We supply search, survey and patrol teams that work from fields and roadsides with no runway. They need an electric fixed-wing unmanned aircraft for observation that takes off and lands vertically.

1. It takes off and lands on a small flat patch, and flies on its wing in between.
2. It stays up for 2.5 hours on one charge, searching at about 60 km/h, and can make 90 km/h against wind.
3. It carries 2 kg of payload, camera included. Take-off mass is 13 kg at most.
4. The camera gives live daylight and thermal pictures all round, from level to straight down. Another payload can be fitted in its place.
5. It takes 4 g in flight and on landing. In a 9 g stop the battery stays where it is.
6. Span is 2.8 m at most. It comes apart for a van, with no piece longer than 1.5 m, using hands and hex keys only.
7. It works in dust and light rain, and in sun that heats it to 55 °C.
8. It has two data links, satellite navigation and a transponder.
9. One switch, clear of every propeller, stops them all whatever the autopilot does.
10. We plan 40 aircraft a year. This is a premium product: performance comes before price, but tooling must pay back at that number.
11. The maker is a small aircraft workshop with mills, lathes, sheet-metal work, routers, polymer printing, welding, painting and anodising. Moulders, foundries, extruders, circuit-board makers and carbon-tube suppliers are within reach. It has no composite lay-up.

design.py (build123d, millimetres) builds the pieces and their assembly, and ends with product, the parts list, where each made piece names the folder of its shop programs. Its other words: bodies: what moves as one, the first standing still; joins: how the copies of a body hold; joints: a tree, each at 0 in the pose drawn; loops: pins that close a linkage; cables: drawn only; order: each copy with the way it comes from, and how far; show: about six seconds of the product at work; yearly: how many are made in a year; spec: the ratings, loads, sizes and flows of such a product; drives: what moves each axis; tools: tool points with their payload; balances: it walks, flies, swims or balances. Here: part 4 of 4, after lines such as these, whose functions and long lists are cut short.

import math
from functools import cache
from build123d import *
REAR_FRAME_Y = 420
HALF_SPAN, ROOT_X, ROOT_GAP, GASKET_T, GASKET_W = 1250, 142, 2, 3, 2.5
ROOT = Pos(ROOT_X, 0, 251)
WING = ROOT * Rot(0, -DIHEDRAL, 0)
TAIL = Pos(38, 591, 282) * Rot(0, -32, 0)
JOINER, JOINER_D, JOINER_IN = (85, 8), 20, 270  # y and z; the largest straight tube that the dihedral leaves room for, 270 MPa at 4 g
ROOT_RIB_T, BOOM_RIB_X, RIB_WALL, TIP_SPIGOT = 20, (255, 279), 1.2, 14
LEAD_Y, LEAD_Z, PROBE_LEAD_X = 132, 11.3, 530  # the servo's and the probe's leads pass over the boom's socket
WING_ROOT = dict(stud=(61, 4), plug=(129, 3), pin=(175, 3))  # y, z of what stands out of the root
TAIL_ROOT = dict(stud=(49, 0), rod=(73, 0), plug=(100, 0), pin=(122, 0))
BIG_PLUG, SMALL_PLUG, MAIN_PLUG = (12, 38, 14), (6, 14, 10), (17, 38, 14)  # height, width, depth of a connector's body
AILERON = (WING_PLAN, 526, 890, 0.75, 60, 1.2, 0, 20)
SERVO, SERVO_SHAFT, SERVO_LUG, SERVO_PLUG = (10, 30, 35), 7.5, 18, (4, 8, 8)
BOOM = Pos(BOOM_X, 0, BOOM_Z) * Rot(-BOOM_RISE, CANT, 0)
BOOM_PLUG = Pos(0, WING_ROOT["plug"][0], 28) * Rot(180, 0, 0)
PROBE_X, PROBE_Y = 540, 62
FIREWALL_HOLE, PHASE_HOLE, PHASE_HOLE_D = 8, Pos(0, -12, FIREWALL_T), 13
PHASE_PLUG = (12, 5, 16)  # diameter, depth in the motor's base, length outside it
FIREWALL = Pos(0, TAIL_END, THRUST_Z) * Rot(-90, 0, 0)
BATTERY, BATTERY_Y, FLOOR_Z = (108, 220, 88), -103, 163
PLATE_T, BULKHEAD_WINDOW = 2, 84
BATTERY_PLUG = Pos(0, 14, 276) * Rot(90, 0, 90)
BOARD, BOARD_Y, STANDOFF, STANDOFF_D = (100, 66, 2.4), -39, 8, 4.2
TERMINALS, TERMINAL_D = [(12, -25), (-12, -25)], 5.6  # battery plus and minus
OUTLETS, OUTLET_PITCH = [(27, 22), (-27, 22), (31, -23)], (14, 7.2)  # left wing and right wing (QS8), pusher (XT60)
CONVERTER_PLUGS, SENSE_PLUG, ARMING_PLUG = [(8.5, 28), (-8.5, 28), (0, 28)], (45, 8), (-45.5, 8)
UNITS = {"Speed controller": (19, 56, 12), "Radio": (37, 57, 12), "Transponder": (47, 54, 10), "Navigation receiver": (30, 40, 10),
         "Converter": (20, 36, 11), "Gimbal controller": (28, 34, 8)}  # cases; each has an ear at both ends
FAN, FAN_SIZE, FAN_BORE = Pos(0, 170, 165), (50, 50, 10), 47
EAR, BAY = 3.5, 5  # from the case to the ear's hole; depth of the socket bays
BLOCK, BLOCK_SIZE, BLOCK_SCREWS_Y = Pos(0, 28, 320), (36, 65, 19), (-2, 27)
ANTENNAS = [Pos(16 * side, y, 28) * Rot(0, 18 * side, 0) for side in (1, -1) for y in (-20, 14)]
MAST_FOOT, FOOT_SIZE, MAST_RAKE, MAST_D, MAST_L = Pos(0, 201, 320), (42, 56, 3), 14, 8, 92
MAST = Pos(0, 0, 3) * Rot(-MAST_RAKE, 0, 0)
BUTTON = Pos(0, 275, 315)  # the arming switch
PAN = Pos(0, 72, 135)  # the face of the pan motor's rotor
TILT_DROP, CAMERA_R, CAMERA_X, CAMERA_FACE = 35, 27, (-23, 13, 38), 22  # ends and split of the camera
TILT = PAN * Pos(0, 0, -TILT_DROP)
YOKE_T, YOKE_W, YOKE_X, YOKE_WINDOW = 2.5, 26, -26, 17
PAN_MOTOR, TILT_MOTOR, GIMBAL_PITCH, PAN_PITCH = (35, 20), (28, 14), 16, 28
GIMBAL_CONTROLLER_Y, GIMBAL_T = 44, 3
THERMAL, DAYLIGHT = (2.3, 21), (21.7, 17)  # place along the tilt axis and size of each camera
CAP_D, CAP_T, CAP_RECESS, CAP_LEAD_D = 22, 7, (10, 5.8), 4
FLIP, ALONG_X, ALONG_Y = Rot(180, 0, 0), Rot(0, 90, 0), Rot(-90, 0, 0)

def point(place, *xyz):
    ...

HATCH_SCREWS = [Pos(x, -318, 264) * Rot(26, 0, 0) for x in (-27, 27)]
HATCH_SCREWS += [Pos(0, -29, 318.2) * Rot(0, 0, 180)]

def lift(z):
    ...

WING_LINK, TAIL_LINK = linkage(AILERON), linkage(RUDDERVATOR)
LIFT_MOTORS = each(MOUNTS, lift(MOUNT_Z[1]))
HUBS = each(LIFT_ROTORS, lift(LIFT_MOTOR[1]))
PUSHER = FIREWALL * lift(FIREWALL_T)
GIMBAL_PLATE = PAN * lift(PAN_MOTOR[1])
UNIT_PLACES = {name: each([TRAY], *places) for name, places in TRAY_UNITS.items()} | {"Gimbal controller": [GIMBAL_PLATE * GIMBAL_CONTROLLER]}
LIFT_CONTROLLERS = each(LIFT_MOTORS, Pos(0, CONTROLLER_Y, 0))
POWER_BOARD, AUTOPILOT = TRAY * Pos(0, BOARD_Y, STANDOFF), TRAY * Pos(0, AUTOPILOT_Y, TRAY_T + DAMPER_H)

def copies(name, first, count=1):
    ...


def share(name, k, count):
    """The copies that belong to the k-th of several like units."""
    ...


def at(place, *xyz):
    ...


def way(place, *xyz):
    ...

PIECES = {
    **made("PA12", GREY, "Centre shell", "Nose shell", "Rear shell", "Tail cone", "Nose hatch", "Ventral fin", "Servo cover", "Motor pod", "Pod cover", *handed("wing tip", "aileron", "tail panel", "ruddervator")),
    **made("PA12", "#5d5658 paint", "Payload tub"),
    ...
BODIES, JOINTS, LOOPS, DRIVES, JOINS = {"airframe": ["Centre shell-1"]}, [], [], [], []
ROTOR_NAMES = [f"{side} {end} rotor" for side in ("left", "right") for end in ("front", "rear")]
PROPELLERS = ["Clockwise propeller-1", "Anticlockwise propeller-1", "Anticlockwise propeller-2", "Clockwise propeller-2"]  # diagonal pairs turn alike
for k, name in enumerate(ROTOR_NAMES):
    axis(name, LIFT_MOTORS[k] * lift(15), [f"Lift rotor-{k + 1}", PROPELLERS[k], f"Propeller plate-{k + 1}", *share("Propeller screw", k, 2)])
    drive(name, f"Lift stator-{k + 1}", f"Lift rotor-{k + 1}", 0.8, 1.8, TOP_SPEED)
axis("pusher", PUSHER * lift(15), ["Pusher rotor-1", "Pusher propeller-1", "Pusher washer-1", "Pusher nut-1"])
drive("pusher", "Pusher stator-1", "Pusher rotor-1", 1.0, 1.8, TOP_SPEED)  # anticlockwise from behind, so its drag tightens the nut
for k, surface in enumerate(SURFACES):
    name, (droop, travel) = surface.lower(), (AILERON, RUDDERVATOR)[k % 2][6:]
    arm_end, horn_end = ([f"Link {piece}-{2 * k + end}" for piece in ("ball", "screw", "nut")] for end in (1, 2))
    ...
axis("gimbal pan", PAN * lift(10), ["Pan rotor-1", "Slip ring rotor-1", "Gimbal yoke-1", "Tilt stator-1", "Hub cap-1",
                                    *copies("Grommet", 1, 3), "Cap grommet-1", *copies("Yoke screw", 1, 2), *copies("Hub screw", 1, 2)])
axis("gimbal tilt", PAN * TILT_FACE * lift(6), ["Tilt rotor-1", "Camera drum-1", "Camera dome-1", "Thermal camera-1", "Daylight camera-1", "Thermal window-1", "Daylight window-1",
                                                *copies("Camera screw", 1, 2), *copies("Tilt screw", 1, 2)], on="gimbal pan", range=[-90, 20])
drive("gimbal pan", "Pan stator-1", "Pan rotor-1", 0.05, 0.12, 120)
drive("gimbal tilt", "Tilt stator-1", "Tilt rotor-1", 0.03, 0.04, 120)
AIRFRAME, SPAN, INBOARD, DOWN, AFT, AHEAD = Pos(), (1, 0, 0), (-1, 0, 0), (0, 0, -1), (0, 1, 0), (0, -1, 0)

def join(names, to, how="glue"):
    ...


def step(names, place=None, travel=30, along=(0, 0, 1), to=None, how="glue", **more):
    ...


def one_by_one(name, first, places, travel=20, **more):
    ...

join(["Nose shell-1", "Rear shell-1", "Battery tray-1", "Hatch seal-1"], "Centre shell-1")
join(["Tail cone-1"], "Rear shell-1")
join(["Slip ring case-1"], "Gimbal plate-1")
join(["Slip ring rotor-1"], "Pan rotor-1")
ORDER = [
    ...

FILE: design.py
    step("Hatch seal-1", HATCH_SCREWS[0], 120, to="Nose shell-1"), step("Nose hatch-1", HATCH_SCREWS[0], 120), *one_by_one("Cover screw", 1, HATCH_SCREWS),
    *(item for k, hub in enumerate(HUBS) for item in (step(PROPELLERS[k], hub), step(f"Propeller plate-{k + 1}", hub), step(share("Propeller screw", k, 2), hub))),
    step("Pusher propeller-1", PUSHER), step("Pusher washer-1", PUSHER), step("Pusher nut-1", PUSHER),
]
join(copies("Battery strap", 1, 2), "Battery tray-1", "tie")  # buckled

# ---------------------------------------------------------------- wiring

PLUS, MINUS, PHASE, DATA, COAX = ["red rubber"], ["black rubber"], ["blue rubber"], ["white rubber"], ["#b98a5e plastic"]
PAIR, THREE_CORE, POLES = PLUS + MINUS, PLUS + MINUS + DATA, ((1, PLUS), (-1, MINUS))
CABLES = []


def cable(d, cores, *corners, body="airframe", to=None, sides=(1,)):
    """A bundle of cores along straight runs, bent at each corner to over three diameters; side -1 is its mirror image."""
    lay = 0.52 * d / math.sin(math.pi / len(cores)) if len(cores) > 1 else 0
    for side in sides:
        points = [Vector(side * x, y, z) for x, y, z in corners]
        runs = [(b - a).normalized() for a, b in zip(points, points[1:])]
        for k, finish in enumerate(cores):
            aside = (runs[0].cross(runs[1]).normalized() * lay).rotate(Axis((0, 0, 0), runs[0]), 360 * k / len(cores))
            marks = [(points[0] + aside, runs[0])]
            for p, a, b in zip(points[1:], runs, runs[1:]):
                reach = max((3.4 * d + lay) * math.tan(math.radians(a.get_angle(b)) / 2), d)
                marks.append((p - a * reach + aside, a))
                aside = aside.rotate(Axis((0, 0, 0), a.cross(b)), a.get_angle(b))
                marks.append((p + b * reach + aside, b))
            through = [[body, at(Pos(p)), way(AIRFRAME, *run)] for p, run in [*marks, (points[-1] + aside, runs[-1])]]
            through[-1][0] = to or body
            CABLES.append({"d": d, "finish": finish, "through": through})


def within(place, *points):
    return [point(place, *p) for p in points]


def bay(name, k, end, x, out=0, up=0):
    """A socket of the k-th unit of that name, and the first corner of its lead: so far out of the end, or up through the lid."""
    _, length, height = UNITS[name]
    y, z = (length / 2 - BAY, height - BAY / 2) if out else (length / 2 - BAY / 2, height - BAY)
    return within([*UNIT_PLACES[name], *LIFT_CONTROLLERS][k], (x, end * y, z), (x, end * (y + out), z + up))

def pad(place, z, x=0):
    """A plug or pad of the power board, and the corner above it at the height z."""
    p = point(POWER_BOARD * Pos(*place), x, 0, BOARD[2])
    return [p, Vector(p.X, p.Y, z)]


def port(side, y, up):
    return within(AUTOPILOT * Pos(28 * side, y, 11), (0, 0, 0), (0, 0, up))


def servo_lead(link):
    """Ends in a loop, which lets the plug come out of the bay with the servo."""
    return within(link["cover"] * Pos(0, -SERVO[2] - SERVO_PLUG[2] / 2, SERVO[0] / 2), (-1, -22.5, 1), (-22, -22.5, 1), (-22, -12.5, 1), (0, -12.5, 0), (0, 0, 0))


BOTH, ESC, BACK = (1, -1), "Speed controller", BIG_PLUG[2]
WING_PLUG, TAIL_PLUG = ROOT * Pos(0, *WING_ROOT["plug"]), TAIL * Pos(0, *TAIL_ROOT["plug"])
SOCKET_FLANK = BOOM * BOOM_PLUG * FLIP * Pos(1 - BIG_PLUG[0] / 2, 0, 9.7)

# battery to the board, and on to the pusher's controller and both pylons
# Every lead from the top of the tray to the shell has a loop under the deck: the tray comes down 100, out of the belly, to be plugged
for (pole, colour), terminal in zip(POLES, TERMINALS):
    wide, narrow = (pole * pitch / 2 for pitch in OUTLET_PITCH)
    cable(8, colour, (terminal[0], -62, FLOOR_Z + PLATE_T + BATTERY[2]), *within(BATTERY_PLUG, (0, -terminal[0], 55), (0, -terminal[0], BACK + ROOT_GAP)))
    cable(8, colour, point(BATTERY_PLUG, 0, -terminal[0], -BACK), *pad(terminal, BATTERY_PLUG.position.Z)[::-1])
    cable(4, colour, *pad(OUTLETS[2], 246, narrow), (OUTLETS[2][0] + narrow, 29, 246), *bay(ESC, 0, 1, 4.5 * pole, 31)[::-1])
    for side in BOTH:
        turn = pole * side
        y = -7.5 - 5.5 * turn
        cable(5, colour, *pad(OUTLETS[0], 286, wide * side), (34 + 5 * turn, 170 - 4 * turn, 286), *within(WING_PLUG, (-62 - 4 * turn, 41 - 4 * turn, 10), (-62 - 4 * turn, y, 0), (-BACK - ROOT_GAP, y, 0)), sides=[side])
        cable(5, colour, *within(WING_PLUG, (BACK, y, 0), (40, y, 0)), *within(SOCKET_FLANK, (-40, y, 0), (0, y, 0)), sides=[side])

# booms: supply and throttle to each controller, past the hardpoints, and three phases to each motor
for k, aft in ((1, -1), (2, 1)):
    drop = BOOM * BOOM_PLUG * Pos(0, -8 * aft, BACK + ROOT_GAP) * FLIP
    lane = BOOM * Pos(0, BOOM_PLUG.position.Y + 38 * aft, 0)
    for pole, colour in POLES:
        cable(4, colour, *within(drop, (3.5 * pole, 0, 0), (3.5 * pole, 0, -16)), point(lane, 9.5 * pole, 0, -4), *bay(ESC, k, 1, -4.5 * pole * aft, 50)[::-1], sides=BOTH)
    cable(1, MINUS + DATA, *within(drop, (0, 4 * aft, 0), (0, 4 * aft, -8)), point(lane, 9, 0, 4), *bay(ESC, k, 1, 0, 50)[::-1], sides=BOTH)
    for x in (-4.5, 0, 4.5):
        cable(4, PHASE, *bay(ESC, k, -1, x, 5), *within(LIFT_MOTORS[k - 1], (x, 30.5, 4.3), (x, 25.7, 4.3)), sides=BOTH)

# wings and tail
cable(4, ["grey rubber"], *port(1, -2.5, 42), (48, 208, 269), *within(WING_PLUG, (-52, 66, 0), (-48, 6, 0), (-BACK - ROOT_GAP, 6, 0)), sides=BOTH)  # nine cores in one sheath
cable(1, MINUS + 2 * DATA, *within(WING_PLUG, (BACK, 9, -2), (40, 9, -2)), *within(SOCKET_FLANK, (-40, 9, 0), (0, 9, 0)), sides=BOTH)
OVER_SOCKET = [(BOOM_RIB_X[0] - 15, LEAD_Y, LEAD_Z), (BOOM_RIB_X[1] + 10, LEAD_Y, LEAD_Z), (AILERON[1] - 30, LEAD_Y, 3)]
cable(1.2, THREE_CORE, point(WING_PLUG, BACK, 5, 0), *within(WING * lift(-1.3), *OVER_SOCKET, (AILERON[1] - 7, LEAD_Y, 3)), *servo_lead(WING_LINK)[1:], sides=BOTH)
cable(1, THREE_CORE, point(WING_PLUG, BACK, 5, 3), *within(WING * lift(1.4), *OVER_SOCKET, (AILERON[1] - 2, LEAD_Y, 3), (PROBE_LEAD_X, 106, 1.6), (PROBE_LEAD_X, PROBE_Y, 1.6), (PROBE_X, PROBE_Y, 1.6), (PROBE_X, PROBE_Y, -34)))
cable(1.2, THREE_CORE, *port(1, 16.4, 52), (22, 208, 279), (20, 240, 225), (10, REAR_FRAME_Y, 215), (9, 672, 238), *within(TAIL_PLUG, (-34, 0, 0), (-SMALL_PLUG[2] - ROOT_GAP, 0, 0)), sides=BOTH)
cable(1.2, THREE_CORE, point(TAIL_PLUG, SMALL_PLUG[2], 0, 0), *servo_lead(TAIL_LINK), sides=BOTH)
for x, z in ((-2.2, -1.3), (0, 2.6), (2.2, -1.3)):  # the hump lets the pusher come 40 out of the tail cone, to its plug
    cable(3.5, PHASE, *bay(ESC, 0, -1, 2.2 * x, 10), *within(Pos(2.2 * x, 0, 0), (0, 128, 190), (0, 205, 190), (0, REAR_FRAME_Y + 22, 213), (0, 490, 278), (0, 545, 226), (0, 670, 238 + z)),
          *within(FIREWALL * PHASE_HOLE, (x, -z, -112), (x, -z, -PHASE_PLUG[2])))

# converters, and what they feed
cable(1.2, PAIR, *pad(CONVERTER_PLUGS[0], 232), *bay("Converter", 0, 1, 0, up=18)[::-1], sides=BOTH)
cable(1.4, PAIR, *bay("Converter", 0, -1, 0, up=22), *port(1, -16.4, 9)[::-1], sides=BOTH)
cable(1.2, PAIR, *pad(CONVERTER_PLUGS[2], 258), (0, 152, 258), (44, 205, 250), *bay("Converter", 2, -1, -4, 42)[::-1])
cable(1.2, PAIR, *bay("Converter", 2, 1, 5, 10), *bay("Radio", 0, -1, 12, 10)[::-1])
cable(1.2, PAIR, *bay("Converter", 2, 1, -5, up=17), *bay("Radio", 1, -1, 12, up=16)[::-1])
cable(1.2, PAIR, *bay("Converter", 2, -1, 4, up=16), *bay("Transponder", 0, 1, 0, up=17)[::-1])
cable(1.2, PAIR, *bay("Converter", 2, 1, 0, up=37), *bay("Gimbal controller", 0, -1, 0, 24)[::-1])
cable(1, PAIR, *bay("Converter", 2, -1, 0, up=10), (48, 205, 184), *within(FAN, (42, 10, 5), (FAN_SIZE[0] / 2, 10, 5)))

# the autopilot's lines: battery volts and amps, radios, navigation, transponder, pusher throttle, gimbal, compass
cable(1, MINUS + 2 * DATA, *pad(SENSE_PLUG, 230), (60, 112, 230), (56, 150, 240), *port(1, -13, 13)[::-1])
cable(1, 2 * DATA, *port(1, -9.6, 18), (74, 156, 245), (74, 108.5, 222), (74, 108.5, 186), *bay("Radio", 0, -1, 6, up=13)[::-1], sides=BOTH)
cable(1, THREE_CORE, *port(1, 13, 8), (46, 186, 235), (40, 208, 230), *bay("Navigation receiver", 0, -1, 8, 34)[::-1])
cable(1, 2 * DATA, *port(-1, 13, 10), (-44, 208, 237), *bay("Transponder", 0, -1, -16, 27)[::-1])
cable(1, MINUS + DATA, *port(-1, 2.5, 14), (-79, 168, 241), (-79, 58, 205), (-70, 40, 183), (0, 36, 183), *bay(ESC, 0, 1, 0, 16)[::-1])
cable(1, 2 * DATA, *port(-1, 9.6, 10), (-72, 176, 237), (-72, 160, 196), (-45, 130, 163), *bay("Gimbal controller", 0, 1, 0, 20)[::-1])
cable(0.8, PAIR + 2 * DATA, *port(1, 9.6, 30), (6, 125, 285), *within(MAST_FOOT * MAST, (-1.3, 0, -20), (-1.3, 0, MAST_L + 5)))

# the arming switch works the power board's transistors, past the autopilot
cable(1, THREE_CORE, *pad(ARMING_PLUG, 238), (-50, 135, 250), (-6, 140, 300), (-6, 214, 262), *within(BUTTON, (0, 0, -45), (0, 0, -16)))

# antennas
for jack, x, z in ((ANTENNAS[0], 12, 290), (ANTENNAS[1], 6, 293)):
    socket, corner = bay("Radio", 0, 1, x, 14 + x)
    cable(1.8, COAX, socket, corner, (corner.X, corner.Y, 275), (26, corner.Y, z + 5), *within(BLOCK * jack, (0, 0, z - 340), (0, 0, -12)), sides=BOTH)
cable(1.8, COAX, *bay("Navigation receiver", 0, -1, -8, 28), (8, 202, 270), *within(MAST_FOOT * MAST, (1.3, 0, -25), (1.3, 0, MAST_L + 5)))

# gimbal: the same twelve ways above and below the slip ring: tilt phases, tilt encoder, and the cameras' lead, which twists in the hollow shaft
CAMERA_LEAD = PAIR + 2 * DATA + 2 * COAX  # 5 V, the bus for commands and the inertial sensor
cable(0.7, THREE_CORE, *bay("Gimbal controller", 0, 1, -8, up=22), *within(GIMBAL_PLATE, (-3.5, 0, 27), (-3.5, 0, GIMBAL_T + 14)))
cable(0.7, 3 * PHASE, *bay("Gimbal controller", 0, -1, -4, up=22), *within(GIMBAL_PLATE, (3.5, 0, 27), (3.5, 0, GIMBAL_T + 14)))
cable(0.7, CAMERA_LEAD, *bay("Gimbal controller", 0, 1, 6, up=18), *within(GIMBAL_PLATE, (0, 0, 24), (0, 0, GIMBAL_T + 14)))
cable(1, 3 * PHASE, *bay("Gimbal controller", 0, -1, -8, up=11), *within(GIMBAL_PLATE, (25, 0, 16), (25, 0, -2.5), (PAN_MOTOR[0] / 2, 0, -2.5)))
cable(1, THREE_CORE, *bay("Gimbal controller", 0, 1, -4, up=11), *within(GIMBAL_PLATE, (-25, 32, 17), (-25, 0, 17), (-25, 0, -2.5), (-PAN_MOTOR[0] / 2, 0, -2.5)))  # pan encoder
cable(1, 2 * DATA, *bay("Gimbal controller", 0, -1, 8, up=12), *bay("Radio", 0, -1, 0, up=24)[::-1], sides=BOTH)  # both pictures, encoded, to both radios
UNDER_YOKE, CAP_X = [(0, 0, 15), (0, 0, -5), (YOKE_X + 1.5, 0, -5)], YOKE_X - YOKE_T - CAP_T / 2
for y, cores in ((2, 3 * PHASE), (-2, THREE_CORE)):  # tilt motor and its encoder
    cable(0.7, cores, *within(PAN * Pos(0, y, 0), *UNDER_YOKE, (YOKE_X + 1.5, 0, TILT_MOTOR[0] / 2 - TILT_DROP)), body="gimbal pan")
cable(0.7, CAMERA_LEAD, *within(PAN, *UNDER_YOKE, (YOKE_X + 1.5, 0, 2 - YOKE_WINDOW), (CAP_X, 0, -3.5 - YOKE_WINDOW), (CAP_X, 0, -TILT_DROP), (THERMAL[0] - THERMAL[1] / 2, 0, -TILT_DROP)),
      body="gimbal pan", to="gimbal tilt")
cable(0.7, CAMERA_LEAD[:-1], *within(TILT * Pos(CAMERA_X[1], -14, 0), (-7, 0, 0), (-7, -4, 0), (7, -4, 0), (7, 0, 0)), body="gimbal tilt")  # on to the daylight camera


def spin(turns):
    return {name: 360 * turns * hand for name, hand in zip(ROTOR_NAMES, (-1, 1, 1, -1))}


def steer(roll, pitch, yaw):
    return {"left aileron servo": roll, "right aileron servo": -roll, "left ruddervator servo": pitch + yaw, "right ruddervator servo": pitch - yaw}


product = {
    "name": "Fixed-wing VTOL observation aircraft",
    "yearly": 40,
    "pieces": PIECES,
    "bodies": BODIES,
    "joins": JOINS,
    "joints": JOINTS,
    "loops": LOOPS,
    "drives": DRIVES,
    "tools": [{"on": "Payload tub-1", "at": at(PAN), "payload_kg": 2}],  # the gimbal is part of these 2 kg
    "balances": True,  # it flies
    # 44 V (50.4 full), 54 A in hover, 90 A in transition, 221 A with all five motors at their peak: battery with a 250 A fuse, 6 AWG through the 250 A anti-spark plug
    #   to the power board, its shunts and its four switching transistors.
    #   Each wing, 27 A in hover, 80 A at full thrust and 90 A peak: a 110 A outlet, 10 AWG through the 90 A root and pylon plugs, 12 AWG to two 60 A speed controllers,
    #   three phases to each lift motor (40 A; 45 A while it spins up).
    #   Pusher, 9 A in cruise, 36 A in transition and 41 A peak: a 60 A outlet, 12 AWG to the fifth speed controller, three phases down the tail to the motor's plug.
    # 5 V, 2 A: converter 1 (fuse F1) to the autopilot, which feeds the navigation receiver, the compass on the mast and the airspeed probe along their bus leads.
    # 7.4 V, 8 A: converter 2 (F2) to the autopilot's servo rail; one three-core lead, through a root plug, to the plug of each of the four servos (1.6 A stalled).
    # 12 V, 3 A: converter 3 (F3) to both radios, the transponder, the fan and the gimbal controller. That drives the pan motor and reads its encoder,
    #   and through the slip ring the tilt motor, its encoder and, at 5 V, both cameras, whose two pictures it encodes for the radios.
    # Each throttle is a lead from the autopilot. The arming switch, on the deck between the rotors, turns the transistors off and so cuts the supply of
    #   all five speed controllers, whatever the autopilot does; the battery plug cuts all power. There are no brakes.
    #   On arming, a resistor on the power board fills the controllers' capacitors before the transistors close.
    "cables": CABLES,
    "order": ORDER,
    "show": [
        {"move": spin(4) | {"gimbal pan": 180}, "seconds": 1.5, "steady": True},
        {"move": spin(7) | {"pusher": 1080, "gimbal tilt": -45} | steer(0, 25, 0), "seconds": 1.3, "steady": True},
        {"move": {"pusher": 2160, "gimbal pan": 270, "gimbal tilt": -90} | steer(20, 5, 20), "seconds": 1.2, "steady": True},
        {"move": {"pusher": 3240, "gimbal pan": 140, "gimbal tilt": -20} | steer(-20, 5, -20), "seconds": 1.2, "steady": True},
        {"move": spin(11) | {"pusher": 3600, "gimbal pan": 0, "gimbal tilt": 0} | steer(0, 0, 0), "seconds": 1.5, "steady": True},
    ],
    "spec": {
        "grams": 11300,
        "size": [2500, None, None],
        "loads": [{"on": "Motor mount-1", "newtons": 66, "way": way(LIFT_MOTORS[0]), "at": at(LIFT_MOTORS[0])},  # full thrust
                  {"on": "Left upper skin-1", "newtons": 250, "way": way(WING), "at": at(WING, 490, JOINER[0], 18)}],  # each wing's lift at 4 g, which is spread over it; in flight the other wing balances its moment through the joiner
        "volts": 44,
        "run_hours": 2.5,
    },
}
